Hi, we need an unmanned measuring catamaran for a university lab that surveys lakes and reservoirs. Today two people row out with bottles, and the samples have changed by the time they reach the bench. The boat should follow a route sent by radio, hold station, take water from the surface down to 1.8 m and measure it on board: pH, nitrate, ammonium and chloride against a reference, plus oxygen, conductance and temperature. The lab keeps its own electrodes, 12 mm across and 120 mm long with coaxial plug heads. It must calibrate itself from two 250 ml standards, and nothing spent may go into the lake. We'll build two a year.

It has to go in a van and be launched by two people from a bank: at most 1.35 m long, 0.65 m wide, 0.75 m high and 25 kg, floating in 200 mm of water. I want 0.9 m/s, and 3.5 hours at 30% power, with about 60 W of drive power at full speed. The lab's chargers are for 11.1 V packs. If one hull is holed it must stay up and level enough to fetch. People will grab it and set it down on its stern, so whatever stands out takes 100 N. The water path has to hold 0.5 bar. Expect rain and splash, fresh water only. A stop button on the boat, or a lost controller, must stop everything that moves.

A small prototype workshop makes it, with one or two fitters. Two boats a year won't justify hard production tooling, and large panels don't fit their tumbler, so those edges get finished by hand. Electrodes and bottles must be changeable on the bank without opening the electronics.

**Design reasoning**

## What the lake and the bank ask

Afloat the loads are small: about 20 kg of boat and a few newtons of drag. Handling sets the strength, with 100 N on the mast, a drive or a probe holder. Three needs pull against each other: reaching 1.8 m down, floating in 200 mm, and keeping lake water away from the electronics.

## Wet end forward, dry end aft

Four 20 x 20 mm cross members join the hulls, and two rails lie across them. The rails are at y ±200, the hull centres at ±210, so weight goes almost straight down into the hulls. A sealed flat case sits aft. Ahead of it, a tray under a lift-off hood carries reel, pump, ion cell and bottles.

| Choice | Taken | Rejected, and why |
|---|---|---|
| Steering | two fixed thrusters, 420 mm apart | one thruster and a rudder: no grip on the water at rest, so it can't turn on station |
| Hull | 100 x 150 mm PVC box, 980 long | moulded shells need a mould for four hulls a year; two 100 x 100 boxes displace 19.6 l, too little at 25 kg |
| Reaching depth | hose on a reel | a fixed 1.8 m pipe can't be launched in 200 mm |
| Winding | one layer, laid by a guide | several layers: turns bury each other, and reel angle no longer gives depth |

## Hulls that float when holed

Each body holds closed-cell foam, 859 mm long ahead of the strut well and 95 mm behind it. That is about 13 l a hull, against 11 kg for half of a heavy boat. A groove under the foam leads water to a stern drain, and one above lets air through.

The instruments make the bow heavy, so the keel rises 54 mm along each stern cap to shed buoyancy there.

## Drives that take the ground

A sealed 20 W motor sits in a pod under each hull, on a 16 x 2 mm aluminium tube through the hull to a head on deck. A 62 mm propeller of 28 mm pitch turns in a 65 mm nozzle, whose ring and fin touch the ground before the blades can. The propellers are of opposite hand.

- Sideways, 100 N at the skeg acts 230 mm below the head: 23,000 N mm / 275 mm³ = 84 MPa in the tube, even if the well gives no support. Fore and aft, the cable slot leaves 180 mm³: 128 MPa. The 6061-T6 yields at about 240.
- Set down on the nozzle, 100 N acts 128 mm behind the tube: 47 MPa in the plain tube, and about 70 where the cable slot cuts its front. The nozzle's two M4 screws, 20 mm apart, see up to 455 N, or 23 MPa on the nylon fork if the tail cone gives no help. The fork would then bend at 7,100 N mm / 124 mm³ = 57 MPa, past the 48 or so that PA12 stands.

## Two metres of hose, one layer deep

The intake travels 2,100 mm. On a coil radius of 50 mm that is 6.7 turns of the 9.1 on the drum, so over two stay on. Gears of 90 and 18 teeth turn an M10 x 1.25 lead screw five times per drum turn. The hose therefore moves 6.25 mm a turn, just over its own 6 mm.

A strainer with 0.1 mm mesh hangs at the end. An inductive switch in a funnel under the tray sees it arrive.

| Axis | Needs | Has |
|---|---|---|
| Propeller, each | about 8 W: 6 N of drag (estimate) x 0.9 m/s at 35% efficiency, halved | 0.045 N m at 3,700 rpm = 17 W |
| Reel | 3 N x 50 mm = 0.15 N m | 1 N m, 2 peak; the worm holds it |
| Level wind | 3 N x 6.25 mm / 2π = 3 N mm at the drum, before friction | driven by the reel |
| Pump | its own tube's squeeze | bought unit, rated 0.1 N m |

The reel's 14 mm axle runs in two flanged plastic bushes. The motors' own bearings carry the propellers.

## From lake to electrodes

The pump gives 185 ml/min. The hose holds 3.1 m x 12.6 mm² = 39 ml, so a sample spends about 13 s in it. Three valves choose lake or either standard. The ion cell has five ports 30 mm apart, enough for glands 24 mm across flats. A waste valve then sends lake water on to the oxygen and conductance cell and overboard, and spent standard to a 750 ml bottle, which holds both 250 ml charges and their rinse.

## Power that stops

Three 11.1 V, 5 Ah packs serve the left drive, the right drive and the rest. The stop button and a watchdog each drop the relays that feed propellers, reel, pump and valves. The radio and controller stay alive.

Motor cables run inside the struts and plug into the case's aft wall. Signal leads pass its fore wall, except one from the mast and the aerial, to starboard. Hoses stay on the tray, except the intake, the feed to the oxygen cell and the two that drain overboard.

## Materials and making for two boats

| Pieces | Material, process | What it asks of the shape |
|---|---|---|
| Hull bodies | PVC box, sawn | straight bodies, shaped ends added |
| Hull caps, pods, nozzles, propellers, reel frame and drum, hose guide | PA12, powder printed | walls mostly 2.5 mm or more, ways out for powder |
| Cross members, rails | 6063 slot profile, sawn | only drilled holes and tapped ends |
| Case, lid | ASA, vacuum-formed | 9° draft on the case; 4 mm sheet thins to 3.1; wooden formers do, no hard tooling |
| Tray, hood, panel, straps | 5052 sheet, laser and bend | corner reliefs; large edges broken 0.3 mm by hand |
| Cells | acrylic, milled | long threads in the clear block |
| Module and meter boxes, mast clamp | 6061, milled | inside corners round for the cutter |
| Axle, lead screw, intake weight | 316, turned | bright bar serves as the journal |
| Drive heads | acetal, turned and milled | flat foot on a round bar |

Bought: motors, pump, valves, manifold, rotary union, probes, packs, receiver, glands, plugs, bushes, hose and fasteners.

## Building it and opening it on the bank

Hulls are glued up first, with foam, caps and pads. Each drive then goes up its well and is bolted through its head. Frame, meter cell, wet tray, case and hood follow.

For electrodes or bottles, four bolts and two mast plugs free the hood. Forks in the tray guide it back with its bolt holes in line. The packs charge through a capped socket, with the case shut.

## Check against the brief

| Target | Result | Verdict |
|---|---|---|
| 1.35 x 0.65 x 0.75 m | about 1.21 x 0.55 x 0.65 m, over drain plugs, leads and receiver | met |
| 25 kg | 18 kg estimated; about 21 with 150 kg/m³ foam (26 l x 115 kg/m³ = 3 kg more) | met on estimate; weigh with pan and guards |
| Float in 200 mm | at 22 kg, 22 / 0.196 l/mm = 112 mm, plus 78 to the skegs = 190, counting nothing for the caps; 200 is reached at 122 mm x 0.196 l/mm = 23.9 kg | to be tested with catch pan, guards and full bottles aboard |
| 1.8 m deep | about 2.0 m | met |
| 0.9 m/s | power in hand, drag estimated | to be tested |
| 3.5 h at 30% power | drives 5 Ah / 0.75 A = 6.7 h; service pack 5 / 0.8 = 6.2 h | met |
| About 60 W drive, 11.1 V | 2 x 2.5 A x 11.1 V = 56 W | met |
| One hull holed | 13 l of foam for 11 kg | floats; heel to be tested |
| 100 N on mast | at the receiver's top, 236 mm x 100 N / 296 mm³ = 80 MPa in the tube, of 240 | tube met; hood wall to be tested |
| 100 N on drives | up to 128 MPa in strut, of 240; 57 MPa in the nozzle's fork without the cone, of 48 | strut met; fork missed unless the cone carries it, see 3 below; head, pod and nozzle to be tested |
| 100 N on meter cell | 223 N across the fore slot nut | to be tested |
| 100 N on probes, whip aerial, switch lever, stop button and plugs | bought parts with no rating for it; conductance probe, if solid: 100 N x 111 mm / 170 mm³ = 65 MPa, about where polycarbonate yields | conductance probe missed, see 2 below; the others to be tested; carry spares |
| 0.5 bar | ion cell lid: 171 N on eight M4 screws, 21 N each; even the softest stainless M4 takes 1,800 | lid met; joints to be leak-tested |
| Electrodes, standards, no discharge | five 12 mm ports, two bottles, waste bottle | met in normal use; missed otherwise, as a leak or spill in the tray still drains overboard, see 1 below |
| Seven readings, self-calibration | electrodes, probes and thermometers for all; valves for both standards | to be tested with the lab's electrodes; no standard reaches the oxygen and conductance probes, so these must be calibrated by hand |
| Stop | button or watchdog cuts all motion | met; test at commissioning |
| Bank service | case stays shut for the five electrodes and the bottles | met for these; the oxygen and conductance probes are wired into closed boxes |
| Route by radio, holding station | radio, satellite receiver, compass, two thrusters | to be tested |
| Rain and splash | gasketed case and boxes, sealed glands | to be tested |

Weak spots still open; the lab has yet to say whether it can live with them:

- The struts don't kick up when they hit something; the blow at 0.9 m/s has to be worked out for strut and head.
- Nothing senses the lake bed, so the operator sets the depth; if that won't do, an echo sounder must be added.
- The boat floats an estimated 1.5° or so bow-down, and the catch pan and the probes' guard will add to that; work the trim out again with both.
- Draining a hull means lifting its bow steeply.
- Ashore it rests on bows and skegs, not level.

Still to be done; none of it is in the model below yet, and all of it holds up its release:

1. Set a catch pan without drains under everything that carries standard, to hold 750 ml (2 x 250 ml and 250 ml of rinse), with a float switch low in it that stops the pump. Its shape round the reel has to be worked out, and so has a new way for the waste bottle's hose, which now crosses above the reel.
2. Fit guards to the frame that take the 100 N before the probes and the aerial do. Their section and their hold on the frame have to be worked out, and the radio's range tested beside them.
3. Work out how much of the 100 N on the nozzle its tail cone carries, and thicken the fork if that is too little.

design.py (build123d, millimetres) builds the pieces and their assembly, and ends with product, the parts list, where each made piece names the folder of its shop programs. Its other words: bodies: what moves as one, the first standing still; joins: how the copies of a body hold; joints: a tree, each at 0 in the pose drawn; holds_by: the pair that keeps a setting, or hand, or load; stops: copies that meet at the end of a range; couples: gears, screws, belts and cables; cables: drawn only; order: each copy with the way it comes from, and how far; show: about six seconds of the product at work; digs: goes into the ground; carries: the load of its use; yearly: how many are made in a year; spec: the ratings, loads, sizes and flows of such a product; drives: what moves each axis; tools: tool points with their payload; balances: it walks, flies, swims or balances. Part 1 of 5:

FILE: design.py
"""Measuring catamaran: two motor pods, a hose reel and a pump that feeds two electrode cells. X runs aft, Y to starboard, Z up from the skegs."""

import math

from build123d import *


UP, DOWN, AFT, FORE, STARBOARD, PORT = (0, 0, 1), (0, 0, -1), (1, 0, 0), (-1, 0, 0), (0, 1, 0), (0, -1, 0)
SIDES = (-1, 1)
STANDING, HANGING = (Align.CENTER, Align.CENTER, Align.MIN), (Align.CENTER, Align.CENTER, Align.MAX)

# Threads and fasteners
PG13 = 20.4  # PG13.5, the port of 12 mm electrodes
TNC = 11.11  # 7/16-28 UNEF, the thread of a TNC coaxial connector
PITCH = {3: 0.5, 4: 0.7, 5: 0.8, 8: 1, 10: 1.25, 12: 1.5, 16: 1.5, PG13: 1.41, TNC: 0.907}
TAP_DRILL = {3: 2.5, 4: 3.3, 5: 4.2, 8: 7, 12: 10.5, 16: 14.5, PG13: 19}
CLEAR = {3: 3.4, 4: 4.5, 5: 5.5}
BLIND_M3, BLIND_M4 = (3, 6, 7.5), (4, 10.5, 13)  # thread, its depth, depth of the drill
BUTTON_HEAD = {3: (5.7, 1.65, 2), 4: (7.6, 2.2, 2.5), 5: (9.5, 2.75, 3), 6: (10.5, 3.3, 4)}  # ISO 7380: across, high, key
CAP_HEAD = {3: (5.5, 3, 2.5), 4: (7, 4, 3), 5: (8.5, 5, 4)}  # ISO 4762
CLINCH = {3: (4.2, 6.3, 1.5), 4: (5.4, 7.9, 2), 5: (6.4, 8.7, 2)}  # hole, body across, body high
STANDOFF_D, STANDOFF_H, M4_INSERT_D = 4.2, 8, 5
LOCK_NUT, M6_LOCK_NUT = (4, 7, 3.2, 1.8), (6, 10, 5.2, 1.8)  # ISO 10511: thread, flats, nut, collar
E_CLIP_T, E_CLIP_GROOVE = 0.7, 0.75  # DIN 6799, sizes 5 and 6
SEALING_WASHER, LARGE_WASHER, THICK_WASHER, PENNY_WASHER = (16, 1.5), (15, 1), (15, 2), (25, 1.5)
M4_WASHER, M5_WASHER, M6_WASHER = (9, 0.8), (10, 1), (12, 1.6)
PRINT_PLAY = 0.2  # on each side of what goes into a printed piece
RING_T, RING_GAP = 1.2, 1  # flat sealing rings, free and squeezed
GLAND_H, GLAND_HOLE, GROMMET_HOLE = 21, 12.2, 12
CABLE_GLAND, PROBE_GLAND = (12, 8, 15, GLAND_H, 7), (PG13, 8, 24, 27, 12.4)  # thread, its length, flats, height, bore
TRIPLE_GLAND, TRIPLE_PITCH = (16, 8, 19, 24, 10), 2.6  # its three holes lie on this radius
GLAND_SEAL_Z, GLAND_SEAL = 15, (16, 11.1, 7)  # outside, bore, height
BARB_L, HOSE_D, HOSE_BORE = 13, 6, 4
FITTING_SEAT, FITTING_H = 8, 14  # where the hose ends in a fitting with a union nut, and the top of the nut
BARB_THREAD, LONG_STEM, LONG_THREAD = 6, 10, 11.5  # tapped depth in metal; stem and tapped depth in acrylic
BOARD_T, BOARD_R, BOARD_HOLE, BOARD_INSET = 1.6, 2, 3.2, 5

# Hulls
LENGTH, HULL_Y, HULL_W, HULL_R = 1200, 210, 100, 8
HULL_H, HULL_WALL, KEEL_Z = 150, 2, 78  # depth from deck to keel, and the wall, which foam backs from end to end
HULL_Z, DECK_Z = KEEL_Z + HULL_H / 2, KEEL_Z + HULL_H
CAP_L, CAP_LAP, CAP_WALL, GLUE_GAP = 135, 25, 2.5, 0.5  # bedded in polyurethane
BODY_L = LENGTH - 2 * (CAP_L - CAP_LAP)
CAP_W, CAP_H, CAP_R = (size + k * (GLUE_GAP + CAP_WALL) for size, k in ((HULL_W, 2), (HULL_H, 2), (HULL_R, 1)))
CAP_SHOULDER = 4
BOW_ROWS = [(CAP_SHOULDER, CAP_W, 0, 0), (38, 94, 2, 3), (72, 62, 9, 6), (99, 18, 22, 9)]  # along, width, rise of the keel, rake
STRAKE_L, STRAKE_H = 28, 12
TRANSOM_W, TRANSOM_RISE = 86, 54  # rise of the keel, which trims the boat against the weight of the wet tray
FOAM_PLAY = 0.2  # closed-cell cores fill each body up to its well, and keep the boat level if a hull is holed
LIMBER_W, LIMBER_DEPTH, AIRWAY_DEPTH = 12, 12, 6  # grooves along the cores: water runs under them to the drain, and air over them
DECK_VENT_X, DECK_VENT_HOLE, DECK_VENT = 100, 5, (19, 0.3)  # a membrane in the shelter of the case lets the hull breathe
PAD_L, PAD_W, PAD_T, PAD_PITCH = 80, 20, 12, 60  # tapped right through
DRAIN_UP, DRAIN_D, DRAIN_FLANGE = 15, 16, (24, 2)  # low in each transom
DRAIN_Z = TRANSOM_RISE + DRAIN_UP - CAP_H / 2

# Frame, of 20 x 20 profile with 6 mm slots
PROFILE, SLOT_W, SLOT_LIP, SLOT_ROOM, SLOT_STEP, SLOT_DEPTH = 20, 6, 1.6, 12, 3, 6.1
CROSS_X, CROSS_L = (-232, -183, 180, 254), 512
RAIL_X, RAIL_Y, RAIL_L = -26, 200, 580
CROSS_Z = DECK_Z + PAD_T + PROFILE / 2
RAIL_Z = CROSS_Z + PROFILE
FRAME_TOP = RAIL_Z + PROFILE / 2
CROSS_HOLES = [side * HULL_Y + k * PAD_PITCH / 2 for side in SIDES for k in SIDES]
END_CAP_T, END_THREAD, END_DRILL = 4, 9, 12
ANGLE_T, ANGLE_L = 2, 18  # brackets between rails and cross members

# Drive heads
HEAD_X, HEAD_D, HEAD_L, HEAD_FLAT, HEAD_END_R = 350, 38, 62, 13, 9
HEAD_Z = DECK_Z + HEAD_FLAT
HEAD_STRUT, HEAD_BORE, HEAD_BORE_TOP, HEAD_BORE_LEAD = 32, 16.2, 12, 0.8  # seat of the strut
HEAD_PILOT, HEAD_PILOT_DEPTH, HEAD_PILOT_LEAD = 20.2, 5, 0.5  # centres the head on the well
HEAD_PORT, HEAD_PORT_ANGLE, HEAD_SPOT = (16.5, 0, 14), 60, 20
HEAD_PORT_WAY = (-math.cos(math.radians(HEAD_PORT_ANGLE)), 0, math.sin(math.radians(HEAD_PORT_ANGLE)))
HEAD_PORT_THREAD, HEAD_PORT_DRILL = 9, 24
HEAD_PIN_Z, HEAD_PIN_HOLE, HEAD_PIN_SPOT, HEAD_PIN_SEAT = 2, 6.1, 16, 15  # an M6 bolt goes right through head and strut, behind the cable, into a lock nut
HEAD_SET_L, HEAD_SET_CLEAR, HEAD_SET_NUT = 25, 10, (5, 8, 2.5)  # a set screw with a jam nut takes up the strut's play
HEAD_SCREWS = [(side * 11, 5) for side in SIDES]
DRIVE_PAD_X, DRIVE_PAD_L, DRIVE_PAD_W, DRIVE_PAD_T = 355, 170, 80, 6
DRIVE_WINDOW_L, DRIVE_WINDOW_W, DRIVE_WINDOW_R = HEAD_L + 6, HEAD_D + 2, 4
HEAD_BRACKET_W, HEAD_BRACKET_H, HEAD_BRACKET_FOOT, HEAD_BRACKET_NOTCH = 56, 38, 24, (20, 14)
HEAD_BRACKET_SCREWS = [(-15, side * 18) for side in SIDES]
SHEET_T = 2
EDGE_BREAK = 0.3  # brushed onto the cut edges of sheets that are too large to tumble

# Struts, pods and propellers
STRUT_X, STRUT_D, STRUT_WALL = HEAD_X + HEAD_STRUT, 16, 2
WELL_D, WELL_WALL, WELL_HOLE, WELL_L = 20, 1.8, 20.1, HULL_H + 4
WELL_FLANGE_D, WELL_FLANGE_T, WELL_SLEEVE_D, WELL_SLEEVE_H, KEEL_HOLE = 48, 3, 24.8, 20, 25
FORE_FOAM_L, AFT_FOAM_L = (BODY_L / 2 - side * STRUT_X - WELL_SLEEVE_D / 2 - FOAM_PLAY for side in SIDES)
POD_Z, POD_R, POD_NOSE, POD_END, POD_SOCKET, POD_PIN_Z = 37, 23.5, -36, 66, 14, 28
PYLON_NOSE, PYLON_TAIL, PYLON_T, SKEG_T, POD_SLIT = -18, 44, 24, 14, 1.5
POD_TOP, POD_BOSS = KEEL_Z - WELL_FLANGE_T - 2 - POD_Z, 10
POD_PINCH = [(37, -30.5), (57, -30.5)]
FORK_X, FORK_TOP, FORK_T = 30, -24.5, 2.5  # the nozzle's fork lies in rebates of the skeg, under the pinch screws
CONE_X, CONE_END, CONE_END_R, CONE_BORE = POD_END + 0.5, 109, 8, 12.4
NOZZLE_X, NOZZLE_END, NOZZLE_R, NOZZLE_T, FIN_T = 96, 134, 32.5, 4, 3
NOZZLE_ARM = [(6, 96, 24, 4.5), (NOZZLE_R + 2, 103, 11, 3)]  # radius, middle, chord, thickness
STRUT_PIN = HEAD_Z + HEAD_PIN_Z - POD_Z - POD_SOCKET
STRUT_L, STRUT_SLOT_W, STRUT_SLOT_L = STRUT_PIN + 9, 6, 18
STRUT_HOLES = [((0, STRUT_D / 2, STRUT_PIN), STARBOARD, HEAD_PIN_HOLE, STRUT_D + 1), ((-STRUT_D / 2, 0, POD_PIN_Z - POD_SOCKET), FORE, 4.1, STRUT_WALL + 1)]  # mouth, its normal, drill, depth
MOTOR_X, MOTOR_D, MOTOR_L, SHAFT_D, SHAFT_FLAT, SHAFT_END = 18, 40, 72, 3.175, 1.2, 89  # 1/8 inch shaft
ADAPTER_X, ADAPTER_D, ADAPTER_BODY, ADAPTER_L, ADAPTER_BORE, ADAPTER_DEPTH = 79, 10, 16, 38, 3.2, 11
ADAPTER_PILOT, ADAPTER_SET, DOG_W, DOG_L, STUD_RELIEF = 3, 5, 7, 3, (3, 2)
ADAPTER_SET_HOLE = (3, 5.5, 6.3)
PROP_PITCH, PROP_BLADES, HUB_D, HUB_L = 28, 3, 14, 18
BLADE_ROWS = [(4.5, 10, 3.2), (11, 15, 2.8), (18, 18, 2.3), (25, 16, 1.9), (30.8, 7, 1.6)]  # radius, chord, thickness

# Flat case
CASE_X, CASE_L, CASE_W, CASE_H, CASE_RIM, CASE_DRAFT, CASE_R = 135, 356, 484, 47, 15, 9, 10
CASE_SHEET, LID_SHEET, CASE_T, LID_T = 4, 3, 3.1, 2.7  # sheets, and the walls that forming leaves
LID_INSERT_D, LID_INSERT_L, LID_INSERT_FLANGE = 6, 9.5, (9, 1)  # pressed up through the rim; they pass gasket and lid, and the screws are tightened on their ends
CASE_SEAL_T, CASE_SEAL_GAP = 6, LID_INSERT_L - CASE_T - LID_T  # foam squeezed by a good third
LID_Z = FRAME_TOP + CASE_H + CASE_SEAL_GAP
LID_LIP, LID_TRIM, LID_PLAY, LID_DRAFT, LID_EDGE_R = 7, 4, 1, 4, 3  # the lip stiffens the edge between the screws, and sheds rain past the gasket; its depth
LID_HOLE, LID_SCREW_FLANGE = 6.5, (9.4, 0.8)  # ISO 7380-2
LID_PITCH = (68.5, 67)  # close enough to keep the foam squeezed between the screws
LID_SCREWS = [(i * LID_PITCH[0] / 2, j * LID_PITCH[1] / 2) for i in range(-5, 6, 2) for j in range(-7, 8, 2) if abs(i) == 5 or abs(j) == 7]
HUMP_Y, HUMP_L, HUMP_W, HUMP_FORE, HUMP_AFT, HUMP_DRAFT = 136, 314, 170, 30, 8, 20
CASE_SCREWS = [(i * 110, j * RAIL_Y) for i in SIDES for j in SIDES]
PORT_Z, SOCKET_Y, SOCKET_HOLE, PLUG_L = 23, 175, 13.2, 34
CASE_GLANDS = [(FORE, -185), (FORE, -150), (FORE, 100)]  # wall, place along it
MAST_PORTS = [(FORE, 185), (STARBOARD, -120)]  # the mast's leads unplug here when the hood comes off
CHARGE_X, VENT_X = -40, 70  # charging socket and breather in the starboard wall
SWITCH_X, AERIAL_X, AERIAL_HOLE = 10, 130, 6.5  # main switch
WHIP_L, WHIP_OUT, WHIP_LEAN = 158, 30, 4
STOP_AT, STOP_HOLE = (-135, 20), 16.2

# Inside the case
PLATE_L, PLATE_W, PLATE_Z = 286, 420, FRAME_TOP + CASE_T
PLATE_WINDOW_X, PLATE_WINDOWS = -74, [(-140, 104, 92), (-47, 104, 46), (40, 104, 56), (145, 104, 46)]  # y, length, width: clear of the band that carries the packs
FLOOR_RING, FLOOR_RING_HOLE = (6, 2.5), 12  # O-rings in the plate, between the case's floor and the sealing washers
PACK_X, PACK_L, PACK_W, PACK_H, PACK_LEAD_Z = 60, 145, 49, 27, 21
PACK_VOLTS, MAT_T, MAT_GAP, BUFFER_T = 11.1, 3, 2, 10
PACK_Z = SHEET_T + MAT_GAP
STRAP_T, STRAP_W, STRAP_FOOT, STRAP_SPAN = 1.5, 20, 16, 3 * PACK_W + 1
STRAP_X = [PACK_X - 42, PACK_X + 42]
STRAP_SCREW_Y = STRAP_SPAN / 2 + STRAP_FOOT - 5
POWER_BOARD, POWER_AT, POWER_POSTS = (90, 170), (-69, 0), [(34, -12), (-28, -2)]  # two more posts take the push of the plugs
POWER_PLUGS = {"left pack": (36, -46), "service pack": (36, 0), "right pack": (36, 46), "left driver": (-14, -57), "right driver": (-14, 57),
               "switch": (-36, 40), "stop": (-36, -7), "main": (-38, 12), "charge": (18, 78)}
MAIN_BOARD, MAIN_AT = (100, 80), (-69, 145)
MAIN_PLUGS = {"power": (-18, -33), "left driver": (6, -33), "right driver": (28, -33), "oxygen": (-43, -20), "meter": (-43, -5), "sampler": (-43, 12), "receiver": (-28, 33), "compass": (-10, 33), "aerial": (43, 22)}
DRIVER_BOARD, DRIVER_AT = (70, 60), [(75, -140), (75, 140)]
DRIVER_PLUGS = {"supply": (-4, 23), "motor": (27, 0), "control": (-29, 0)}
VH_PITCH, NV_PITCH = 3.96, 5  # JST VH for the supplies, JST NV for the motors

# Hood
HOOD_X, HOOD_L, HOOD_W, HOOD_Z, HOOD_H, HOOD_T = -198, 248, 424, 305, 200, 1.5
HOOD_NOTCH_L, HOOD_NOTCH_H = 68, 62
HOOD_END_H, HOOD_END_T, HOOD_FLANGE, HOOD_LIP = 134, 1, 12, 6
HOOD_BOLTS = [(-170, 368), (-179, 338)]
HOOD_PINS, HOOD_PIN_D, HOOD_PIN_L = [(-290, 374), (-148, 374)], 5, 6  # welded on inside; they carry the hood with its bolt holes in line

# Wet tray and what stands on it
FOOT_X, FOOT_D, FOOT_H = (-300, -188), 19, 33
TRAY_X, TRAY_L, TRAY_W, TRAY_CHEEK, TRAY_LIP = -218, 192, HOOD_W - 1, 72, 13
LEAD_X, LEAD_L, LEAD_H, LEAD_ANGLE = -219, 118, 14, 20  # the cheeks' tops lean in, and lead the hood down
PIN_SLOT, PIN_MOUTH, CHEEK_BEVEL = 5.3, 16, (6, 14)
TRAY_Z = FRAME_TOP + FOOT_H
FLOOR_Z = TRAY_Z + SHEET_T
TRAY_GROMMETS = [(-176, 61), (-176, 84)]
TRAY_DRAINS = [(x, side * y) for x, y in ((-300, 72), (-138, 122)) for side in SIDES]
TRAY_OUTLET, TRAY_OUTLET_STEM = (-200, -130), 4  # a hose leads what is spilt at the ion cell overboard; its upper end
PANEL_X, PANEL_W, PANEL_H, PANEL_FOOT, PANEL_FLANGE, PANEL_SHELF = -160, 276, 148, 22, 14, 52
PANEL_SCREW_X, PANEL_SCREW_Y = 13, (-56, 70, 120)  # screwed from under the tray
PANEL_WINDOW, PANEL_WINDOW_V = (90, 28), 121  # lightening holes, in the panel and in its shelf
REEL_H = 64  # the union is level with the lake valve
PORT_H = 20  # hose tails of pump, valves and manifold above their mounting face
PUMP_AT, PUMP_D, PUMP_H, PUMP_EAR, PUMP_EAR_T = (-100, 34), 44, 28, 27, 3
PUMP_MOTOR_D, PUMP_MOTOR_L, PUMP_TRACK, PUMP_TAIL = 32, 55, 16, 21
VALVE_W, VALVE_H, VALVE_SCREW = 22, 50, 6
VALVE_AT = [(20, REEL_H + 24 * k) for k in (0, 1, -1)]  # lake, low and high standard
MANIFOLD_U, MANIFOLD_W, MANIFOLD_OUT, MANIFOLD_SCREWS = -32, 12, VALVE_AT[1][1], (52, 76)
PANEL_GROMMETS = [(72, VALVE_AT[0][1]), (97, 52)]
CLIPS_AT, CLIP_W, CLIP_ROOM, CLIP_WALL = [(-24, 27), (16, 27)], 10, (16, 4.5), 1.2  # keep the leads off the drum
MODULE_BOARD, MODULE_U, MODULE_OUT = (96, 64), 73, 25  # the boxes lie on the panel's shelf, lids up, and open where they stand
MODULE_L, MODULE_W, MODULE_H, MODULE_ROOM, MODULE_ROOM_R = 114, 78, 33, (102, 68), 7
MODULE_WELLS = [(MODULE_ROOM[0], 40), (76, MODULE_ROOM[1])]  # they leave a ledge for the board in each corner
MODULE_LID_SCREWS = [(i * 53.5, j * 34.5) for i in SIDES for j in SIDES]
MODULE_FIXINGS = [(side * 54, y) for side in SIDES for y in (2, 20)]  # in the end walls, where a driver passes the panel's foot
MODULE_PORTS, MODULE_PORT_Z = (-24, 0, 24), 21.5
SAMPLER_PLUGS = {**{name: (-33.5 + 8.5 * k, 25) for k, name in enumerate(("high", "lake", "low", "waste", "pump"))}, "limit": (11, 25), "reel": (27, 25), "bus in": (43, 11), "bus out": (43, -8)}
ION_PLUGS = {"bus": (-43, -9), "thermometer": (43, -8), "electrodes": [(-11 + 11 * k, 25) for k in range(5)]}
WASTE_VALVE_AT = (-280, -95)
BOTTLE_X, BOTTLE_Y, BOTTLE_PITCH, BOTTLE_D, BOTTLE_H, BOTTLE_CAP = -185.5, 170, 59, 55, 122, 16
WASTE_AT, WASTE_SIZE, WASTE_R, WASTE_H = (-276.5, 137), (60, 106), 10, 132  # holds both standards and the water that rinses them out
RACK_PLAY, RACK_WALL, RACK_FLOOR, RACK_H, RACK_LEDGE = 0.6, 2.2, 3, 50, 8
RACK_SCREWS = [(0, -32), (-48.5, -70)]

# Ion cell
ION_AT, ION_L, ION_W, ION_H, ION_LID_T = (-228, -165), 160, 46, 26, 12
TROUGH_L, TROUGH_W, TROUGH_DEPTH = 134, 14, 20
ION_PORTS = [(30 * k, 0) for k in range(-2, 3)]
ION_SCREWS = [(i * x, 17 * j) for x in (15, 72) for i in SIDES for j in SIDES]  # between the glands, which turn past them
ION_INLET = (ION_L / 2, 0, 9)
ION_OUTLET = (WASTE_VALVE_AT[0] - ION_AT[0], ION_W / 2, PORT_H)
ION_THERMOMETER, ION_THERMOMETER_L = (45, ION_W / 2, 12), 27  # its tip lies between two electrodes, in standards and sample alike
ION_PORT_DRILL = 19
ION_CORD, ION_GROOVE_W, ION_GROOVE_DEPTH, ION_GROOVE_ACROSS = 2, 2.6, 1.5, 24.6  # O-ring 99 x 2, squeezed by a quarter
PROBE_D, ELECTRODE_L, ELECTRODE_HEAD, ELECTRODE_TIP_Z = 12, 120, (16, 18), 9
TNC_JACK_L, TNC_MATED, TNC_PLUG_D, TNC_PLUG_L = 9, 7, 15, 28  # each electrode has a TNC jack for its head, and unplugs from a lead that stays aboard
ELECTRODE_NAMES = [f"{kind} electrode" for kind in ("pH", "Nitrate", "Reference", "Ammonium", "Chloride")]

# Reel and intake
REEL_X, REEL_Z, REEL_SPAN, REEL_WALL = -240, FLOOR_Z + REEL_H, 88.8, 6
REEL_FROM, REEL_SHOULDER, REEL_TOP = -44, 28, 14
REEL_FOOT_Y, REEL_FOOT_T, REEL_SCREWS = 64, 6, [(x, side * 57) for x in (-32, 40) for side in SIDES]
SHROUD_R, SHROUD_T, CRADLE_ARC, KEEPER_ARC = 54.5, 2.5, (-130, 0), (45, 180)  # so close over the hose that no slack turn can cross another
KEEPER_Y, KEEPER_T, KEEPER_LUG, KEEPER_SCREWS = 60, 3, (12, 10), [(i * 22, j * 55) for i in SIDES for j in SIDES]
GEARBOX_SCREWS, UNION_SCREWS = [(x, y) for x in (8, -25) for y in (-9, 9)], [(x, 8) for x in (-9, 9)]
UNION_Y, ARM_PIN, ARM_PIN_D = 64, 45, 8  # gearbox and union ride on the axle, and a torque arm keeps each from turning
ARM_FROM, ARM_TO, ARM_W, ARM_HOLE = -31, 56, 28, 13
ARM_SEAT_Y, ARM_PIN_Y, ARM_WASHER = UNION_Y - SHEET_T - 2, UNION_Y + 2.5, (12, 1)  # the arm's grommet lies between a shoulder of the pin and a washer
BUSH_D, BUSH_BORE, BUSH_L, BUSH_FLANGE = 16, 14.06, 6, (22, 1)  # bore E10, for bright bar h9
AXLE_D, AXLE_Y, AXLE_L, AXLE_FLAT, AXLE_FLAT_W = 14, -61, 113, 5.5, 12
AXLE_BORE, AXLE_PILOT, AXLE_BORE_DEPTH, AXLE_SET, REEL_SHAFT_FLAT = 6.05, 5.8, 13, 5, 2.5
AXLE_PORT, AXLE_PORT_DRILL, AXLE_WATER, AXLE_WATER_DEPTH = 88, 7.5, 3, 28
AXLE_SCREW, AXLE_SCREW_HOLE = 51, (5, 9, 10.5)  # a cross screw drives the drum
DRUM_W, DRUM_R, DRUM_FLANGE_R, DRUM_WALL, DRUM_HUB_R, DRUM_SEAT = 86, 47, 53.5, 3, 12, 11.5  # with a groove to spare when the hose is home
DRUM_SOCKET, DRUM_CHIMNEY, DRUM_SLOT, DRUM_HAND = 15, 11, (33, 7), (28, 34)  # room for a socket spanner, for the cross screw, for the hose and for fingers
DRUM_RIB = [(-0.5, -2), (1.5, -0.4), (1.5, 0.4), (-0.5, 2)]  # height and half width of the rib that keeps the turns side by side
GEAR_MODULE, GEAR_TEETH, PINION_TEETH, TOOTH_PLAY = 1.25, 90, 18, 0.2  # the drum's starboard flange is a gear, which turns the lead screw of the level wind
GEAR_Y, GEAR_SHROUD_R = 35.5, 58.5
WIND_D, WIND_JOURNAL, WIND_FLAT, WIND_THREAD_Y, WIND_RELIEF = 10, 7.9, 3.2, -19, (8.2, 3)  # M10 x 1.25, left-hand
WIND_ROD_D, WIND_ROD_Z, WIND_PLAY, WIND_END = 6, -17, 0.1, 53
WIND_CLIP, WIND_ROD_CLIP, WIND_FLOAT = (6, 12), (5, 11), 0.3  # groove and outside of the clips; end play
WIND_CLIP_Y = REEL_SPAN / 2 + REEL_WALL + WIND_FLOAT
WIND_ANGLE, WIND_CENTRES = 25, GEAR_MODULE * (GEAR_TEETH + PINION_TEETH) / 2  # below level, ahead of the drum
WIND_X, WIND_Z = -WIND_CENTRES * math.cos(math.radians(WIND_ANGLE)), -WIND_CENTRES * math.sin(math.radians(WIND_ANGLE))
APRON_X, APRON_TOP, APRON_BOTTOM = -77, -13, -51.5  # ties the cheeks together, and keeps fingers out of the gears
CARRIAGE_NUT, CARRIAGE_NUT_Y, CARRIAGE_WALL, CARRIAGE_TAIL = (WIND_D, 16, 5), 14, 2.5, 12
CARRIAGE_L = CARRIAGE_TAIL + CARRIAGE_NUT_Y + CARRIAGE_NUT[2] + CARRIAGE_WALL
EYE_D, EYE_BORE, EYE_H = 16, 7, 11
COIL_R, COIL_PITCH, COIL_START = DRUM_R + HOSE_D / 2, PITCH[WIND_D] * GEAR_TEETH / PINION_TEETH, 40  # the eye moves on one groove for each turn
COIL_TURNS = 9 + (90 - COIL_START) / 360
INTAKE_STROKE = 2100  # takes the strainer 2 m under water, with more than two turns left on the drum
HOSE_TRAVEL = math.ceil(COIL_PITCH * INTAKE_STROKE / (2 * math.pi * COIL_R))  # along the drum, as it pays out
INTAKE_AT, INTAKE_TOP = (REEL_X - COIL_R, AXLE_Y + AXLE_PORT - COIL_PITCH * COIL_TURNS), TRAY_Z - 12
GUIDE_D, GUIDE_H, GUIDE_NECK, GUIDE_NECK_H, GUIDE_SLOT, GUIDE_ARM_W, GUIDE_ARM_H = 36, 30, 20, 6, 12, 26, 10
GUIDE_SEAT, GUIDE_SENSOR_Z, GUIDE_FLAT, GUIDE_BOSS = 13.2, -24, 30, 20  # the seat keeps the weight within the sensor's range
GUIDE_NUT_WALL, SENSOR_NUT = 3.5, (8, 13, 4)  # a nut on each side of this wall sets the sensor
GUIDE_INSERTS = [(0, -19), (0, HOSE_TRAVEL + 19)]
GUIDE_BORE = [(GUIDE_SEAT, -GUIDE_H), (GUIDE_SEAT, -17), (GUIDE_SLOT / 2 - 1, -7)]
SKIRT_ROWS, SKIRT_T = [(-GUIDE_H, GUIDE_SEAT, 0), (-48, 21, 4), (-68, 30, 16)], 2.5  # height, half width, flare along the slot: it catches the weight on a heeling boat
SKIRT_RIM = 2  # an upright rim round the mouth, where the flare would run out to an edge
WEIGHT_D, WEIGHT_L, WEIGHT_BORE_DEPTH, STRAINER_D, STRAINER_ROWS = 25, 70, 40, 2, (-27, -32, -37)
WEIGHT_NECK, WEIGHT_SHOULDER = 10, 9
MESH_BORE, MESH_L, MESH_SEAT, MESH_LAND, GALLERY_D = 24, 50, 23.9, 3, 21  # all water passes a 0.1 mm mesh, into a gallery round the drillings
MESH_SCREW_HOLE = (5, 10, 12)
SENSOR_L = 30

# Meter cell with its slanted probes, and the meter box
CELL_AT, CELL_W, CELL_ANGLE = (-362, -150, 290), 68, 34
CELL_WAY = (-math.cos(math.radians(CELL_ANGLE)), 0, math.sin(math.radians(CELL_ANGLE)))
CELL_FACE, CELL_TOP, CELL_BACK, CELL_BOTTOM = 36, 37, 17, -24
CELL_PROBES, PROBE_L = (-16, 16), (150, 178)
CELL_CHAMBER, CELL_PORT_THREAD, CELL_PORT_DRILL, CELL_PROBE_BORE = 58, 9, 12, 16  # passages
CELL_OUTLET, CELL_THERMOMETER, CELL_TOP_DRILL, THERMOMETER_THREAD = (-6, CELL_PROBES[0]), (3, 0), 33, 18
CELL_SCREWS = [(side * 22, z) for side in SIDES for z in (-16, 14)]
CELL_BRACKET_T, CELL_BRACKET_LEG, CELL_BRACKET_SCREWS = 5, 80, (32, 72)
CELL_BRACKET_FROM, CELL_BRACKET_TO = -9.5, 40  # from the middle of the rail
BOX_X, BOX_Z, BOX_L, BOX_W, BOX_H, BOX_R = -247, 265, 76, 44, 31, 3
BOX_EAR_L, BOX_EAR_T, BOX_EAR_H = 17, 5, 14
BOX_ROOM, BOX_WELL, BOX_LEDGE_Z, BOX_FLOOR, BOX_ROOM_R = (62, 36), (42, 36), 10, 2, 8  # inside
BOX_GLAND, BOX_SEAL_T, BOX_SEAL_GAP, BOX_SEAL_W = (-4, 20), 1.5, 1, 2.5  # foam in a rebate, squeezed by a third
BOX_LID_SCREWS = [(i * 33.5, j * 17.5) for i in SIDES for j in SIDES]
BOX_BOARD_SCREWS = [(i * 25, i * 9) for i in SIDES]
BOX_EAR_SCREW = BOX_L / 2 + 10

# Mast
MAST_X, MAST_Z, MAST_D, MAST_WALL, MAST_L = -50, 398, 18, 1.5, 234
MAST_OUT = 15
MAST_Y = HOOD_W / 2 + HOOD_T + MAST_OUT
CLAMP_Z, CLAMP_H, CLAMP_ARM, CLAMP_ARM_T, CLAMP_LUG, CLAMP_LUG_T, CLAMP_SLIT = 400, 16, 82, 9, 27, 14, 3
CLAMP_SCREWS, CLAMP_PINCH, CLAMP_BORE = (-74, -52), 21, 18.1
BACKING_X, BACKING_Z, BACKING_W, BACKING_H, BACKING_T = -113, 443, 50, 112, 5  # spreads the mast's load over the hood's wall
BACKING_HOLES = [*((MAST_X + x - BACKING_X, CLAMP_Z + CLAMP_H / 2 - BACKING_Z, 5) for x in CLAMP_SCREWS), *((i * 17, j * 50, 4) for i in SIDES for j in SIDES)]  # x, z, thread
COLLAR_D, COLLAR_H, COLLAR_BORE, COLLAR_DEPTH, COLLAR_NECK, COLLAR_WAY = 23, 26, 18.1, 20, 14, 10
PLATE_HOLE = COLLAR_NECK + 0.3
MAST_PLATE, MAST_PLATE_T, RECEIVER_W, RECEIVER_H, RECEIVER_SCREW = 42, 3, 36, 11, 15
COLLAR_Z = MAST_Z + MAST_L - COLLAR_DEPTH


# Shapes that several pieces share

def at(point, way=UP, across=None):
    """A place whose z points along way, and whose x along across."""
    return Location(Plane(origin=point, z_dir=way, x_dir=across))


def over(points, z, way=UP):
    return [at((x, y, z), way, AFT) for x, y in points]


def half_section(*corners):
    """What is revolved about Z, from (radius, z) corners."""
    with BuildSketch(Plane.XZ) as section:
        Polygon(*corners, align=None)
    return section.sketch


def bore(d, depth, thread=0, thread_depth=0):
    """The room that a drill leaves under z = 0, with its point and, if tapped, its thread."""
    mouth = [(thread / 2, 0), (thread / 2, -thread_depth), (d / 2, -thread_depth)] if thread else [(d / 2, 0)]
    with BuildPart() as room:
        revolve(half_section((0, 0), *mouth, (d / 2, -depth), (0, -depth - d / 2 / math.tan(math.radians(59)))), Axis.Z)
    return room.part


def tapped(thread, thread_depth, depth):
    return bore(TAP_DRILL[thread], depth, thread, thread_depth)


def hexagon(flats, z=0):
    with BuildSketch(Plane.XY.offset(z)) as outline:
        RegularPolygon(flats / 2, 6, major_radius=False)
    return outline.sketch


def folded(plane, t, *corners):
    """Section of a sheet that lies left of a cornered line, bent at an inner radius of one thickness."""
    line = [Vector(p) for p in corners]
    ways = [(b - a).normalized() for a, b in zip(line, line[1:])]
    lefts = [Vector(-w.Y, w.X) for w in ways]
    back = [p + n * t for p, n in zip(line, [lefts[0], *((a + b) / (1 + a.dot(b)) for a, b in zip(lefts, lefts[1:])), lefts[-1]])]
    with BuildSketch(plane) as section:
        Polygon(*line, *back[::-1], align=None)
        for p, q, a, b in zip(line[1:], back[1:], ways, ways[1:]):
            for corner, radius in zip((p, q), (2 * t, t) if a.cross(b).Z > 0 else (t, 2 * t)):
                fillet(section.vertices().sort_by_distance(corner)[0], radius)
    return section.sketch


def cut_edges(sheet, t):
    """The edges, on both sides of a folded sheet, along which it was cut out. Round holes stay sharp, as clinch nuts need them."""
    rims = [face for face in sheet.faces() if 2 * face.area < t * face.outer_wire().length and any(abs(edge.length - t) < 1e-4 for edge in face.edges())]
    edges = [edge for rim in rims for edge in rim.edges() if not any(ring.is_closed for ring in rim.edges())]
    return [edge for edge in edges if sum(edge.is_same(other) for other in edges) == 1]


def hose_tail():
    """A barbed tail along +z for 4 mm hose."""
    barbs = [p for k in range(3) for p in ((2, BARB_L - 9 + 3 * k), (2.4, BARB_L - 9 + 3 * k))]
    with BuildPart() as tail:
        revolve(half_section((1.25, 0), (2, 0), *barbs, (1.8, BARB_L), (1.25, BARB_L)), Axis.Z)
    return tail.part


def hose_way(width):
    """A slot along the way that the intake hose wanders as it unwinds."""
    with BuildSketch() as way:
        SlotCenterPoint((0, HOSE_TRAVEL / 2), (0, HOSE_TRAVEL), width)
    return way.sketch


def board_holes(size, centre=(0, 0)):
    return [(centre[0] + i * (size[0] / 2 - BOARD_INSET), centre[1] + j * (size[1] / 2 - BOARD_INSET)) for i in SIDES for j in SIDES]


# Hulls

def make_hull_body():
    with BuildPart() as hull:
        with BuildSketch(Plane.YZ):
            RectangleRounded(HULL_W, HULL_H, HULL_R)
            RectangleRounded(HULL_W - 2 * HULL_WALL, HULL_H - 2 * HULL_WALL, HULL_R - HULL_WALL, mode=Mode.SUBTRACT)
        extrude(amount=BODY_L / 2, both=True)
        with Locations((STRUT_X, 0, 0)):
            Hole(WELL_HOLE / 2)
            Cylinder(KEEL_HOLE / 2, HULL_H, align=HANGING, mode=Mode.SUBTRACT)
        with Locations((DECK_VENT_X, 0, HULL_H / 2)):
            Hole(DECK_VENT_HOLE / 2, 2 * HULL_WALL)
    return hull.part


def cap_sleeve():
    """The part of a cap that laps the hull, and the shoulder on which hull and foam stop."""
    with BuildPart() as sleeve:
        with BuildSketch(Plane.YZ.offset(-CAP_LAP)):
            RectangleRounded(CAP_W, CAP_H, CAP_R)
            RectangleRounded(HULL_W - 10, HULL_H - 10, 5, mode=Mode.SUBTRACT)
        extrude(amount=CAP_LAP + CAP_SHOULDER)
        with BuildSketch(Plane.YZ):
            RectangleRounded(HULL_W + 2 * GLUE_GAP, HULL_H + 2 * GLUE_GAP, HULL_R + GLUE_GAP)
        extrude(amount=-CAP_LAP, mode=Mode.SUBTRACT)
        chamfer(sleeve.faces().sort_by(Axis.X)[0].inner_wires()[0].edges(), 0.8)
    return sleeve.part


def cap_section(x, width, rise, rake=0, wall=0):
    lean = math.radians(rake)
    with BuildSketch(Plane((x, 0, rise / 2), STARBOARD, (math.cos(lean), 0, -math.sin(lean)))) as section:
        RectangleRounded(width - 2.4 * wall, (CAP_H - rise) / math.cos(lean) - 2 * wall, min(CAP_R, 0.45 * width) - 1.1 * wall)
    return section.sketch


def make_bow_cap():
    *rows, (stem, width, rise, rake) = BOW_ROWS
    with BuildPart() as cap:
        loft([cap_section(*row) for row in BOW_ROWS])
        loft([*(cap_section(*row, CAP_WALL) for row in rows), cap_section(stem - 3, width + 4, rise - 1, rake, CAP_WALL + 0.5)], mode=Mode.SUBTRACT)
        add(cap_sleeve())
        with BuildSketch(Plane.XZ):  # rubbing strakes
            with Locations((-CAP_LAP - STRAKE_L / 2 + 3, CAP_H / 2 - CAP_R - STRAKE_H / 2 - 1)):
                RectangleRounded(STRAKE_L + 6, STRAKE_H, 3)
        extrude(amount=CAP_W / 2, both=True)
        with Locations((-CAP_LAP - STRAKE_L / 2, 0, 0)):
            Box(STRAKE_L + 20, HULL_W + 2 * GLUE_GAP, HULL_H - 2 * HULL_R, mode=Mode.SUBTRACT)
        with BuildSketch(Plane.XZ):  # towing eye
            with Locations((stem, CAP_H / 2 + 2.5)):
                SlotOverall(14, 8)
                Circle(1.8, mode=Mode.SUBTRACT)
        extrude(amount=2.5, both=True)
    return cap.part


def make_stern_cap():
    transom = CAP_L - CAP_LAP
    with BuildPart() as cap:
        loft([cap_section(CAP_SHOULDER, CAP_W, 0), cap_section(transom, TRANSOM_W, TRANSOM_RISE)], ruled=True)
        fillet(cap.faces().sort_by(Axis.X)[-1].edges(), 4)
        loft([cap_section(CAP_SHOULDER, CAP_W, 0, 0, CAP_WALL), cap_section(transom - 3, TRANSOM_W, TRANSOM_RISE, 0, CAP_WALL)], ruled=True, mode=Mode.SUBTRACT)
        add(cap_sleeve())
        with Locations(at((transom, 0, DRAIN_Z), AFT)):
            Hole(DRAIN_D / 2 + PRINT_PLAY, 10)
    return cap.part


FOAM_SECTION = (HULL_W - 2 * (HULL_WALL + FOAM_PLAY), HULL_H - 2 * (HULL_WALL + FOAM_PLAY), HULL_R - HULL_WALL)


def make_foam_core(length):
    with BuildPart() as core:
        with BuildSketch(Plane.YZ):
            RectangleRounded(*FOAM_SECTION)
        extrude(amount=length)
        for side, depth in zip(SIDES, (LIMBER_DEPTH, AIRWAY_DEPTH)):
            with Locations((length / 2, 0, side * FOAM_SECTION[1] / 2)):
                Box(length, LIMBER_W, 2 * depth, mode=Mode.SUBTRACT)
    return core.part


def make_tube(d, wall, length):
    with BuildPart() as tube:
        Cylinder(d / 2, length, align=STANDING)
        Hole(d / 2 - wall)
    return tube.part


WELL_FLANGE_OUTLINE = [(WELL_SLEEVE_D / 2 - 0.5, WELL_SLEEVE_H), (WELL_SLEEVE_D / 2, WELL_SLEEVE_H - 0.5), (WELL_SLEEVE_D / 2, 0), (WELL_FLANGE_D / 2, 0), (WELL_FLANGE_D / 2, -1), (WELL_FLANGE_D / 2 - 2, -WELL_FLANGE_T)]
WELL_FLANGE_INSIDE = [(WELL_HOLE / 2 + 0.5, WELL_SLEEVE_H), (WELL_HOLE / 2, WELL_SLEEVE_H - 0.5), (WELL_HOLE / 2, 0), (WELL_D / 2 - WELL_WALL, 0), (WELL_D / 2 - WELL_WALL, 1 - WELL_FLANGE_T), (WELL_D / 2 - WELL_WALL + 1, -WELL_FLANGE_T)]


def make_well_flange():
    with BuildPart() as flange:
        revolve(half_section(*WELL_FLANGE_OUTLINE, *WELL_FLANGE_INSIDE[::-1]), Axis.Z)
    return flange.part


def make_hull_pad():
    with BuildPart() as pad:
        Box(PAD_W, PAD_L, PAD_T, align=STANDING)
        with GridLocations(0, PAD_PITCH, 1, 2):
            Hole(2.5)
    return pad.part


def make_drive_pad():
    with BuildPart() as pad:
        with BuildSketch():
            RectangleRounded(DRIVE_PAD_L, DRIVE_PAD_W, 8)
            with Locations((HEAD_X + HEAD_L / 2 - DRIVE_PAD_X, 0)):
                RectangleRounded(DRIVE_WINDOW_L, DRIVE_WINDOW_W, DRIVE_WINDOW_R, mode=Mode.SUBTRACT)
        extrude(amount=DRIVE_PAD_T)
        with Locations([(HEAD_X - DRIVE_PAD_X + x, y) for x, y in HEAD_BRACKET_SCREWS]):
            Hole(M4_INSERT_D / 2)
    return pad.part


# Frame

def profile_outline():
    edge, floor = PROFILE / 2, SLOT_ROOM / 2 - SLOT_DEPTH + SLOT_STEP
    half = [(edge, edge - 0.8), (edge, SLOT_W / 2), (edge - SLOT_LIP, SLOT_W / 2), (edge - SLOT_LIP, SLOT_ROOM / 2), (edge - SLOT_STEP, SLOT_ROOM / 2), (edge - SLOT_DEPTH, floor)]
    face = [(u, -v) for u, v in half] + half[::-1]
    return [(u * c - v * s, u * s + v * c) for c, s in ((1, 0), (0, 1), (-1, 0), (0, -1)) for u, v in face]


def make_profile(length, holes=()):
    with BuildPart() as bar:
        with BuildSketch(Plane.YZ):
            Polygon(*profile_outline(), align=None)
            Circle(TAP_DRILL[5] / 2, mode=Mode.SUBTRACT)
        extrude(amount=length / 2, both=True)
        with Locations([at((side * length / 2, 0, 0), (side, 0, 0)) for side in SIDES]):
            Cylinder(2.5, END_THREAD, align=HANGING, mode=Mode.SUBTRACT)
        for x in holes:
            with Locations((x, 0, 0)):
                Hole(CLEAR[5] / 2, PROFILE)
    return bar.part


def make_cross_member():
    return make_profile(CROSS_L, CROSS_HOLES)


def make_rail():
    return make_profile(RAIL_L)


def make_rail_bracket():
    with BuildPart() as bracket:
        with BuildSketch(Plane.YZ):
            Polygon((0, 0), (PROFILE, 0), (PROFILE, ANGLE_T), (ANGLE_T, ANGLE_T), (ANGLE_T, PROFILE), (0, PROFILE), align=None)
        extrude(amount=ANGLE_L / 2, both=True)
        with Locations(at((0, PROFILE / 2, 0)), at((0, 0, PROFILE / 2), STARBOARD)):
            Hole(CLEAR[5] / 2)
    return bracket.part


# Drives

def make_drive_head():
    with BuildPart() as head:
        with BuildSketch(Plane.YZ):
            Circle(HEAD_D / 2)
        extrude(amount=HEAD_L)
        fillet(head.faces().sort_by(Axis.X)[-1].edges(), HEAD_END_R)
        split(bisect_by=Plane.XY.offset(-HEAD_FLAT))
        with Locations(at((HEAD_STRUT, 0, -HEAD_FLAT), DOWN)):
            Cylinder(HEAD_PILOT / 2, HEAD_PILOT_DEPTH, align=HANGING, mode=Mode.SUBTRACT)
            Cone(HEAD_PILOT / 2, HEAD_PILOT / 2 + HEAD_PILOT_LEAD, HEAD_PILOT_LEAD, align=HANGING, mode=Mode.SUBTRACT)
        with Locations(at((HEAD_STRUT, 0, HEAD_PILOT_DEPTH - HEAD_FLAT), DOWN)):
            Cylinder(HEAD_BORE / 2, HEAD_BORE_TOP + HEAD_FLAT - HEAD_PILOT_DEPTH, align=HANGING, mode=Mode.SUBTRACT)
            Cone(HEAD_BORE / 2, HEAD_BORE / 2 + HEAD_BORE_LEAD, HEAD_BORE_LEAD, align=HANGING, mode=Mode.SUBTRACT)
        with Locations(at(HEAD_PORT, HEAD_PORT_WAY)):
            Cylinder(HEAD_SPOT / 2, HEAD_D, align=STANDING, mode=Mode.SUBTRACT)
            add(tapped(12, HEAD_PORT_THREAD, HEAD_PORT_DRILL), mode=Mode.SUBTRACT)
        with Locations([at((HEAD_STRUT, side * HEAD_PIN_SEAT, HEAD_PIN_Z), (0, side, 0)) for side in SIDES]):  # the pin screw
            Cylinder(HEAD_PIN_SPOT / 2, HEAD_D, align=STANDING, mode=Mode.SUBTRACT)
            Hole(HEAD_PIN_HOLE / 2, HEAD_PIN_SEAT)
        with Locations(at((HEAD_L, 0, 0), AFT)):  # the set screw
            Cylinder(2.5, HEAD_L - HEAD_STRUT, align=HANGING, mode=Mode.SUBTRACT)
            add(bore(CLEAR[5], HEAD_SET_CLEAR), mode=Mode.SUBTRACT)
        with Locations([at((0, y, z), FORE) for y, z in HEAD_SCREWS]):
            add(tapped(*BLIND_M4), mode=Mode.SUBTRACT)
    return head.part


def make_head_bracket():
    with BuildPart() as bracket:
        extrude(folded(Plane.XZ, SHEET_T, (-HEAD_BRACKET_FOOT, 0), (0, 0), (0, HEAD_BRACKET_H)), HEAD_BRACKET_W / 2, both=True)
        fillet(bracket.edges().filter_by(Axis.X).group_by(Axis.Z)[-1], 8)
        fillet(bracket.edges().filter_by(Axis.Z).group_by(Axis.X)[0], 4)
        with BuildSketch(Plane.YZ):  # lets the gland by
            with Locations((0, HEAD_BRACKET_H)):
                RectangleRounded(HEAD_BRACKET_NOTCH[0], 2 * HEAD_BRACKET_NOTCH[1], 8)
            with Locations([(y, HEAD_FLAT - DRIVE_PAD_T + z) for y, z in HEAD_SCREWS]):
                Circle(CLEAR[4] / 2)
        extrude(amount=-SHEET_T, mode=Mode.SUBTRACT)
        with Locations(HEAD_BRACKET_SCREWS):
            Hole(CLEAR[4] / 2)
    return bracket.part


def make_strut():
    with BuildPart() as strut:
        add(make_tube(STRUT_D, STRUT_WALL, STRUT_L))
        with BuildSketch(Plane.YZ):  # lets the cable out forward
            with Locations((0, STRUT_L)):
                SlotOverall(2 * STRUT_SLOT_L, STRUT_SLOT_W, rotation=90)
        extrude(amount=-STRUT_D, mode=Mode.SUBTRACT)
        for point, way, d, depth in STRUT_HOLES:
            with Locations(at(point, way)):
                Hole(d / 2, depth)
    return strut.part


def skeg_section(nose, z):
    with BuildSketch(Plane.XY.offset(z)) as section:
        with Locations((nose, 0)):
            Rectangle(POD_END - nose, SKEG_T, align=(Align.MIN, Align.CENTER))
        fillet(section.vertices().group_by(Axis.X)[0], SKEG_T / 2 - 0.5)
    return section.sketch

def make_motor_pod():
    with BuildPart() as pod:
        with BuildSketch():
            with BuildLine():
                EllipticalCenterArc((10, 0), 10 - POD_NOSE, POD_R, start_angle=90, arc_size=90)
                Polyline((10, POD_R), (POD_END, POD_R), (POD_END, 0), (POD_NOSE, 0))
            make_face()
        revolve(axis=Axis.X)
        with BuildSketch():  # pylon
            with BuildLine():
                Spline((PYLON_TAIL, 1), (22, 8), (0, PYLON_T / 2), (PYLON_NOSE, 0), (0, -PYLON_T / 2), (22, -8), (PYLON_TAIL, -1))
                Line((PYLON_TAIL, -1), (PYLON_TAIL, 1))
            make_face()
        extrude(amount=POD_TOP, dir=UP)
        loft([skeg_section(-20, -10), skeg_section(14, -POD_Z)], ruled=True)
        with Locations(at((PYLON_NOSE + 1, 0, POD_PIN_Z), FORE)):  # boss round the insert of the pin screw
            Cylinder(POD_BOSS / 2, -PYLON_NOSE, align=HANGING)
            Cylinder(POD_BOSS / 2, 3, align=STANDING, mode=Mode.SUBTRACT)
            Cylinder(M4_INSERT_D / 2, -PYLON_NOSE, align=HANGING, mode=Mode.SUBTRACT)
        with BuildSketch():  # seat of the motor, and the cable's room ahead of it
            Polygon((-22, 0), (POD_END, 0), (POD_END, MOTOR_D / 2 + 0.6), (POD_END - 1, MOTOR_D / 2), (MOTOR_X, MOTOR_D / 2), (MOTOR_X, 12), (-16, 12), align=None)
        revolve(axis=Axis.X, mode=Mode.SUBTRACT)
        socket = STRUT_D / 2 + PRINT_PLAY
        revolve(half_section((0, 0), (6, 0), (6, POD_SOCKET), (socket, POD_SOCKET), (socket, POD_TOP - 0.6), (socket + 0.6, POD_TOP), (0, POD_TOP)), Axis.Z, mode=Mode.SUBTRACT)
        with Locations((MOTOR_X + 5, 0, -5)):  # slit, and the relief that frees the two jaws
            Box(POD_END, POD_SLIT, POD_Z, align=(Align.MIN, Align.CENTER, Align.MAX), mode=Mode.SUBTRACT)
            Box(POD_SLIT, 3 * POD_R, POD_Z, align=HANGING, mode=Mode.SUBTRACT)
        with Locations([(FORK_X - 0.5, side * SKEG_T / 2, FORK_TOP + PRINT_PLAY) for side in SIDES]):
            Box(POD_END, 2 * FORK_T, POD_Z, align=(Align.MIN, Align.CENTER, Align.MAX), mode=Mode.SUBTRACT)
        with Locations([at((x, 0, z), STARBOARD) for x, z in POD_PINCH]):
            Hole(CLEAR[4] / 2, SKEG_T)
    return pod.part


def nozzle_arm():
    with BuildPart() as arm:
        for radius, middle, chord, thickness in NOZZLE_ARM:
            with BuildSketch(Plane.XY.offset(radius)):
                with Locations((middle, 0)):
                    Ellipse(chord / 2, thickness / 2)
        loft()
    return arm.part


def make_propeller_nozzle():
    can, can_end = MOTOR_D / 2 + PRINT_PLAY, MOTOR_X + MOTOR_L
    with BuildPart() as nozzle:
        with BuildSketch():  # tail cone
            with BuildLine():
                TangentArc((CONE_X, POD_R), (CONE_END, CONE_END_R), tangent=AFT)
                Polyline((CONE_END, CONE_END_R), (CONE_END, 0), (CONE_X, 0), (CONE_X, POD_R))
            make_face()
        revolve(axis=Axis.X)
        with BuildSketch() as ring:
            Polygon((NOZZLE_X, NOZZLE_R + 1), (NOZZLE_X + 8, NOZZLE_R), (NOZZLE_END, NOZZLE_R), (NOZZLE_END, NOZZLE_R + 1.8), (NOZZLE_X + 14, NOZZLE_R + NOZZLE_T), (NOZZLE_X, NOZZLE_R + NOZZLE_T), align=None)
            fillet(ring.vertices().group_by(Axis.X)[0], 1.4)
        revolve(axis=Axis.X)
        with Locations([Rot(angle, 0, 0) for angle in (-90, 0, 90)]):
            add(nozzle_arm())
        with BuildSketch(Plane.XY.offset(-POD_Z)):  # fin, which carries on the skeg's sole
            Polygon((CONE_X, -SKEG_T / 2), (CONE_END - 1, -FIN_T / 2), (CONE_END - 1, FIN_T / 2), (CONE_X, SKEG_T / 2), align=None)
        extrude(amount=POD_Z, dir=UP)
        with Locations([(FORK_X, side * (SKEG_T - FORK_T) / 2, -POD_Z) for side in SIDES]):
            Box(CONE_X - FORK_X, FORK_T, POD_Z + FORK_TOP, align=(Align.MIN, Align.CENTER, Align.MIN))
        with BuildSketch() as room:  # slides over the motor's can
            Polygon((CONE_X, 0), (CONE_END, 0), (CONE_END, CONE_BORE / 2), (can_end + 6, CONE_BORE / 2 + 2), (can_end + 1, CONE_BORE / 2 + 2), (can_end + 1, can), (CONE_X + 1, can), (CONE_X, can + 0.6), align=None)
            fillet(room.vertices().sort_by_distance((can_end + 1, can, 0))[0], 11)
        revolve(axis=Axis.X, mode=Mode.SUBTRACT)
        with Locations([at((x, 0, z), STARBOARD) for x, z in POD_PINCH]):
            Hole(CLEAR[4] / 2, SKEG_T)
    return nozzle.part


ADAPTER_OUTLINE = [(ADAPTER_D / 2 - 0.5, 0), (ADAPTER_D / 2, 0.5), (ADAPTER_D / 2, ADAPTER_BODY), (STUD_RELIEF[0] / 2, ADAPTER_BODY), (STUD_RELIEF[0] / 2, ADAPTER_BODY + STUD_RELIEF[1]),
                   (2, ADAPTER_BODY + STUD_RELIEF[1]), (2, ADAPTER_L - 0.5), (1.5, ADAPTER_L)]


def make_propeller_adapter():
    with BuildPart() as adapter:
        revolve(half_section((0, 0), *ADAPTER_OUTLINE, (0, ADAPTER_L)), Axis.Z)
        with Locations(at((0, 0, 0), DOWN)):
            add(bore(ADAPTER_PILOT, ADAPTER_DEPTH + 1, ADAPTER_BORE, ADAPTER_DEPTH), mode=Mode.SUBTRACT)
        with Locations([(0, side * (DOG_W + ADAPTER_D) / 2, ADAPTER_BODY - DOG_L) for side in SIDES]):  # flats that drive the hub
            Box(ADAPTER_D, ADAPTER_D, ADAPTER_D, align=STANDING, mode=Mode.SUBTRACT)
        with Locations(at((ADAPTER_D / 2, 0, ADAPTER_SET), AFT)):
            add(tapped(*ADAPTER_SET_HOLE), mode=Mode.SUBTRACT)
    return adapter.part


def propeller_blade():
    with BuildPart() as blade:
        for radius, chord, thickness in BLADE_ROWS:
            with BuildSketch(Plane.YZ.offset(radius)):
                with Locations((0, HUB_L / 2 + 1)):
                    Ellipse(chord / 2, thickness / 2, rotation=math.degrees(math.atan(PROP_PITCH / (2 * math.pi * radius))))
        loft()
    return blade.part


def make_right_propeller():
    with BuildPart() as propeller:
        revolve(half_section((0, 0), (HUB_D / 2, 0), (HUB_D / 2, HUB_L - 3), (HUB_D / 2 - 2, HUB_L), (0, HUB_L)), Axis.Z)
        with PolarLocations(0, PROP_BLADES):
            add(propeller_blade())
        Hole(2 + PRINT_PLAY)
        with BuildSketch():  # takes the adapter's flats
            Circle(ADAPTER_D / 2 + PRINT_PLAY)
            Rectangle(HUB_D, DOG_W + 2 * PRINT_PLAY, mode=Mode.INTERSECT)
        extrude(amount=DOG_L, mode=Mode.SUBTRACT)
    return propeller.part


def make_left_propeller():
    with BuildPart() as propeller:
        add(make_right_propeller())
        mirror(about=Plane.XZ, mode=Mode.REPLACE)
    return propeller.part


# Flat case

def case_wall(way, along):
    """A place on the outside of a drafted wall, with z along its normal and y up the wall."""
    draft = math.radians(CASE_DRAFT)
    out = (CASE_L if way[0] else CASE_W) / 2 - CASE_RIM - (CASE_H - CASE_T - PORT_Z) * math.tan(draft)
    point = (way[0] * out, along, PORT_Z) if way[0] else (along, way[1] * out, PORT_Z)
    return at(point, (way[0] * math.cos(draft), way[1] * math.cos(draft), -math.sin(draft)), (-way[1], way[0], 0))


CASE_SOCKETS = [*((AFT, side * SOCKET_Y) for side in SIDES), *MAST_PORTS, (STARBOARD, CHARGE_X)]
CASE_PORTS = [*((case_wall(*gland), GLAND_HOLE) for gland in CASE_GLANDS), *((case_wall(*socket), SOCKET_HOLE) for socket in CASE_SOCKETS),
              *((case_wall(STARBOARD, x), GLAND_HOLE) for x in (SWITCH_X, VENT_X)), (case_wall(STARBOARD, AERIAL_X), AERIAL_HOLE)]


def drafted_growth(skin, draft):
    """How far a skin moves the foot of a drafted wall outward."""
    return skin * math.tan(math.radians(45 - draft / 2))


def case_form(skin=0.0):
    """The inside of the case on a plate, or its outside if it has a skin."""
    inset, rim = CASE_RIM + drafted_growth(CASE_T - skin, CASE_DRAFT), CASE_H - skin
    with BuildPart() as form:
        with BuildSketch(Plane.XY.offset(rim)):
            RectangleRounded(CASE_L - 2 * inset, CASE_W - 2 * inset, 34 - inset)
        extrude(amount=CASE_T - CASE_H, taper=CASE_DRAFT)
        fillet(form.edges().group_by(Axis.Z)[0], 5 + skin)
        with Locations((0, 0, rim)):
            Box(CASE_L + 40, CASE_W + 40, 20, align=STANDING)
        fillet(form.faces().filter_by(Plane.XY).sort_by(Axis.Z)[1].inner_wires()[0].edges(), 2.5 if skin else 4.5)
    return form.part


def make_case():
    with BuildPart() as case:
        add(case_form(CASE_T))
        add(case_form(), mode=Mode.SUBTRACT)
        with BuildSketch():
            RectangleRounded(CASE_L, CASE_W, CASE_R)
        extrude(amount=CASE_H, mode=Mode.INTERSECT)
        with Locations(LID_SCREWS):
            Hole(LID_INSERT_D / 2)
        with Locations(CASE_SCREWS):
            Hole(CLEAR[5] / 2)
        for place, d in CASE_PORTS:
            with Locations(place):
                Hole(d / 2, 2 * CASE_T)
    return case.part


def lid_form(skin=0.0):
    """The underside of the lid on a plate, or its top if it has a skin."""
    grow, edge, slope = drafted_growth(skin, HUMP_DRAFT), LID_PLAY + drafted_growth(skin, LID_DRAFT), (HUMP_FORE - HUMP_AFT) / HUMP_L
    with BuildPart() as form:
        with BuildSketch(Plane.XY.offset(skin)):
            with Locations((0, HUMP_Y)):
                RectangleRounded(HUMP_L + 2 * grow, HUMP_W + 2 * grow, 20 + grow)
        extrude(amount=HUMP_FORE + 5, taper=HUMP_DRAFT)
        split(bisect_by=Plane((0, 0, (HUMP_FORE + HUMP_AFT) / 2), z_dir=(slope, 0, 1)).offset(skin), keep=Keep.BOTTOM)
        fillet(form.faces().sort_by(Axis.Z)[-1].edges(), 4 + skin)
        with BuildSketch(Plane.XY.offset(skin)):
            RectangleRounded(CASE_L + 2 * edge, CASE_W + 2 * edge, CASE_R + edge)
        extrude(amount=-LID_LIP - LID_TRIM, taper=-LID_DRAFT)
        fillet(form.faces().filter_by(Plane.XY).sort_by(Axis.Z)[1].inner_wires()[0].edges(), 6 - skin)
        fillet(form.faces().filter_by(Plane.XY).sort_by(Axis.Z)[1].outer_wire().edges(), LID_EDGE_R + skin)
        with Locations((0, 0, skin - LID_LIP - LID_TRIM)):
            Box(CASE_L + 60, CASE_W + 60, 20, align=HANGING)
    return form.part


def make_lid():
    with BuildPart() as lid:
        add(lid_form(LID_T))
        add(lid_form(), mode=Mode.SUBTRACT)
        split(bisect_by=Plane.XY.offset(-LID_LIP))
        with Locations(LID_SCREWS):
            Hole(LID_HOLE / 2)
        with Locations(STOP_AT):
            Hole(STOP_HOLE / 2)
    return lid.part


def make_case_gasket():
    with BuildPart() as gasket:
        with BuildSketch():
            RectangleRounded(CASE_L, CASE_W, CASE_R)
            RectangleRounded(CASE_L - 2 * CASE_RIM + 2, CASE_W - 2 * CASE_RIM + 2, 20, mode=Mode.SUBTRACT)
            with Locations(LID_SCREWS):
                Circle(LID_INSERT_D / 2, mode=Mode.SUBTRACT)
        extrude(amount=CASE_SEAL_T)
    return gasket.part
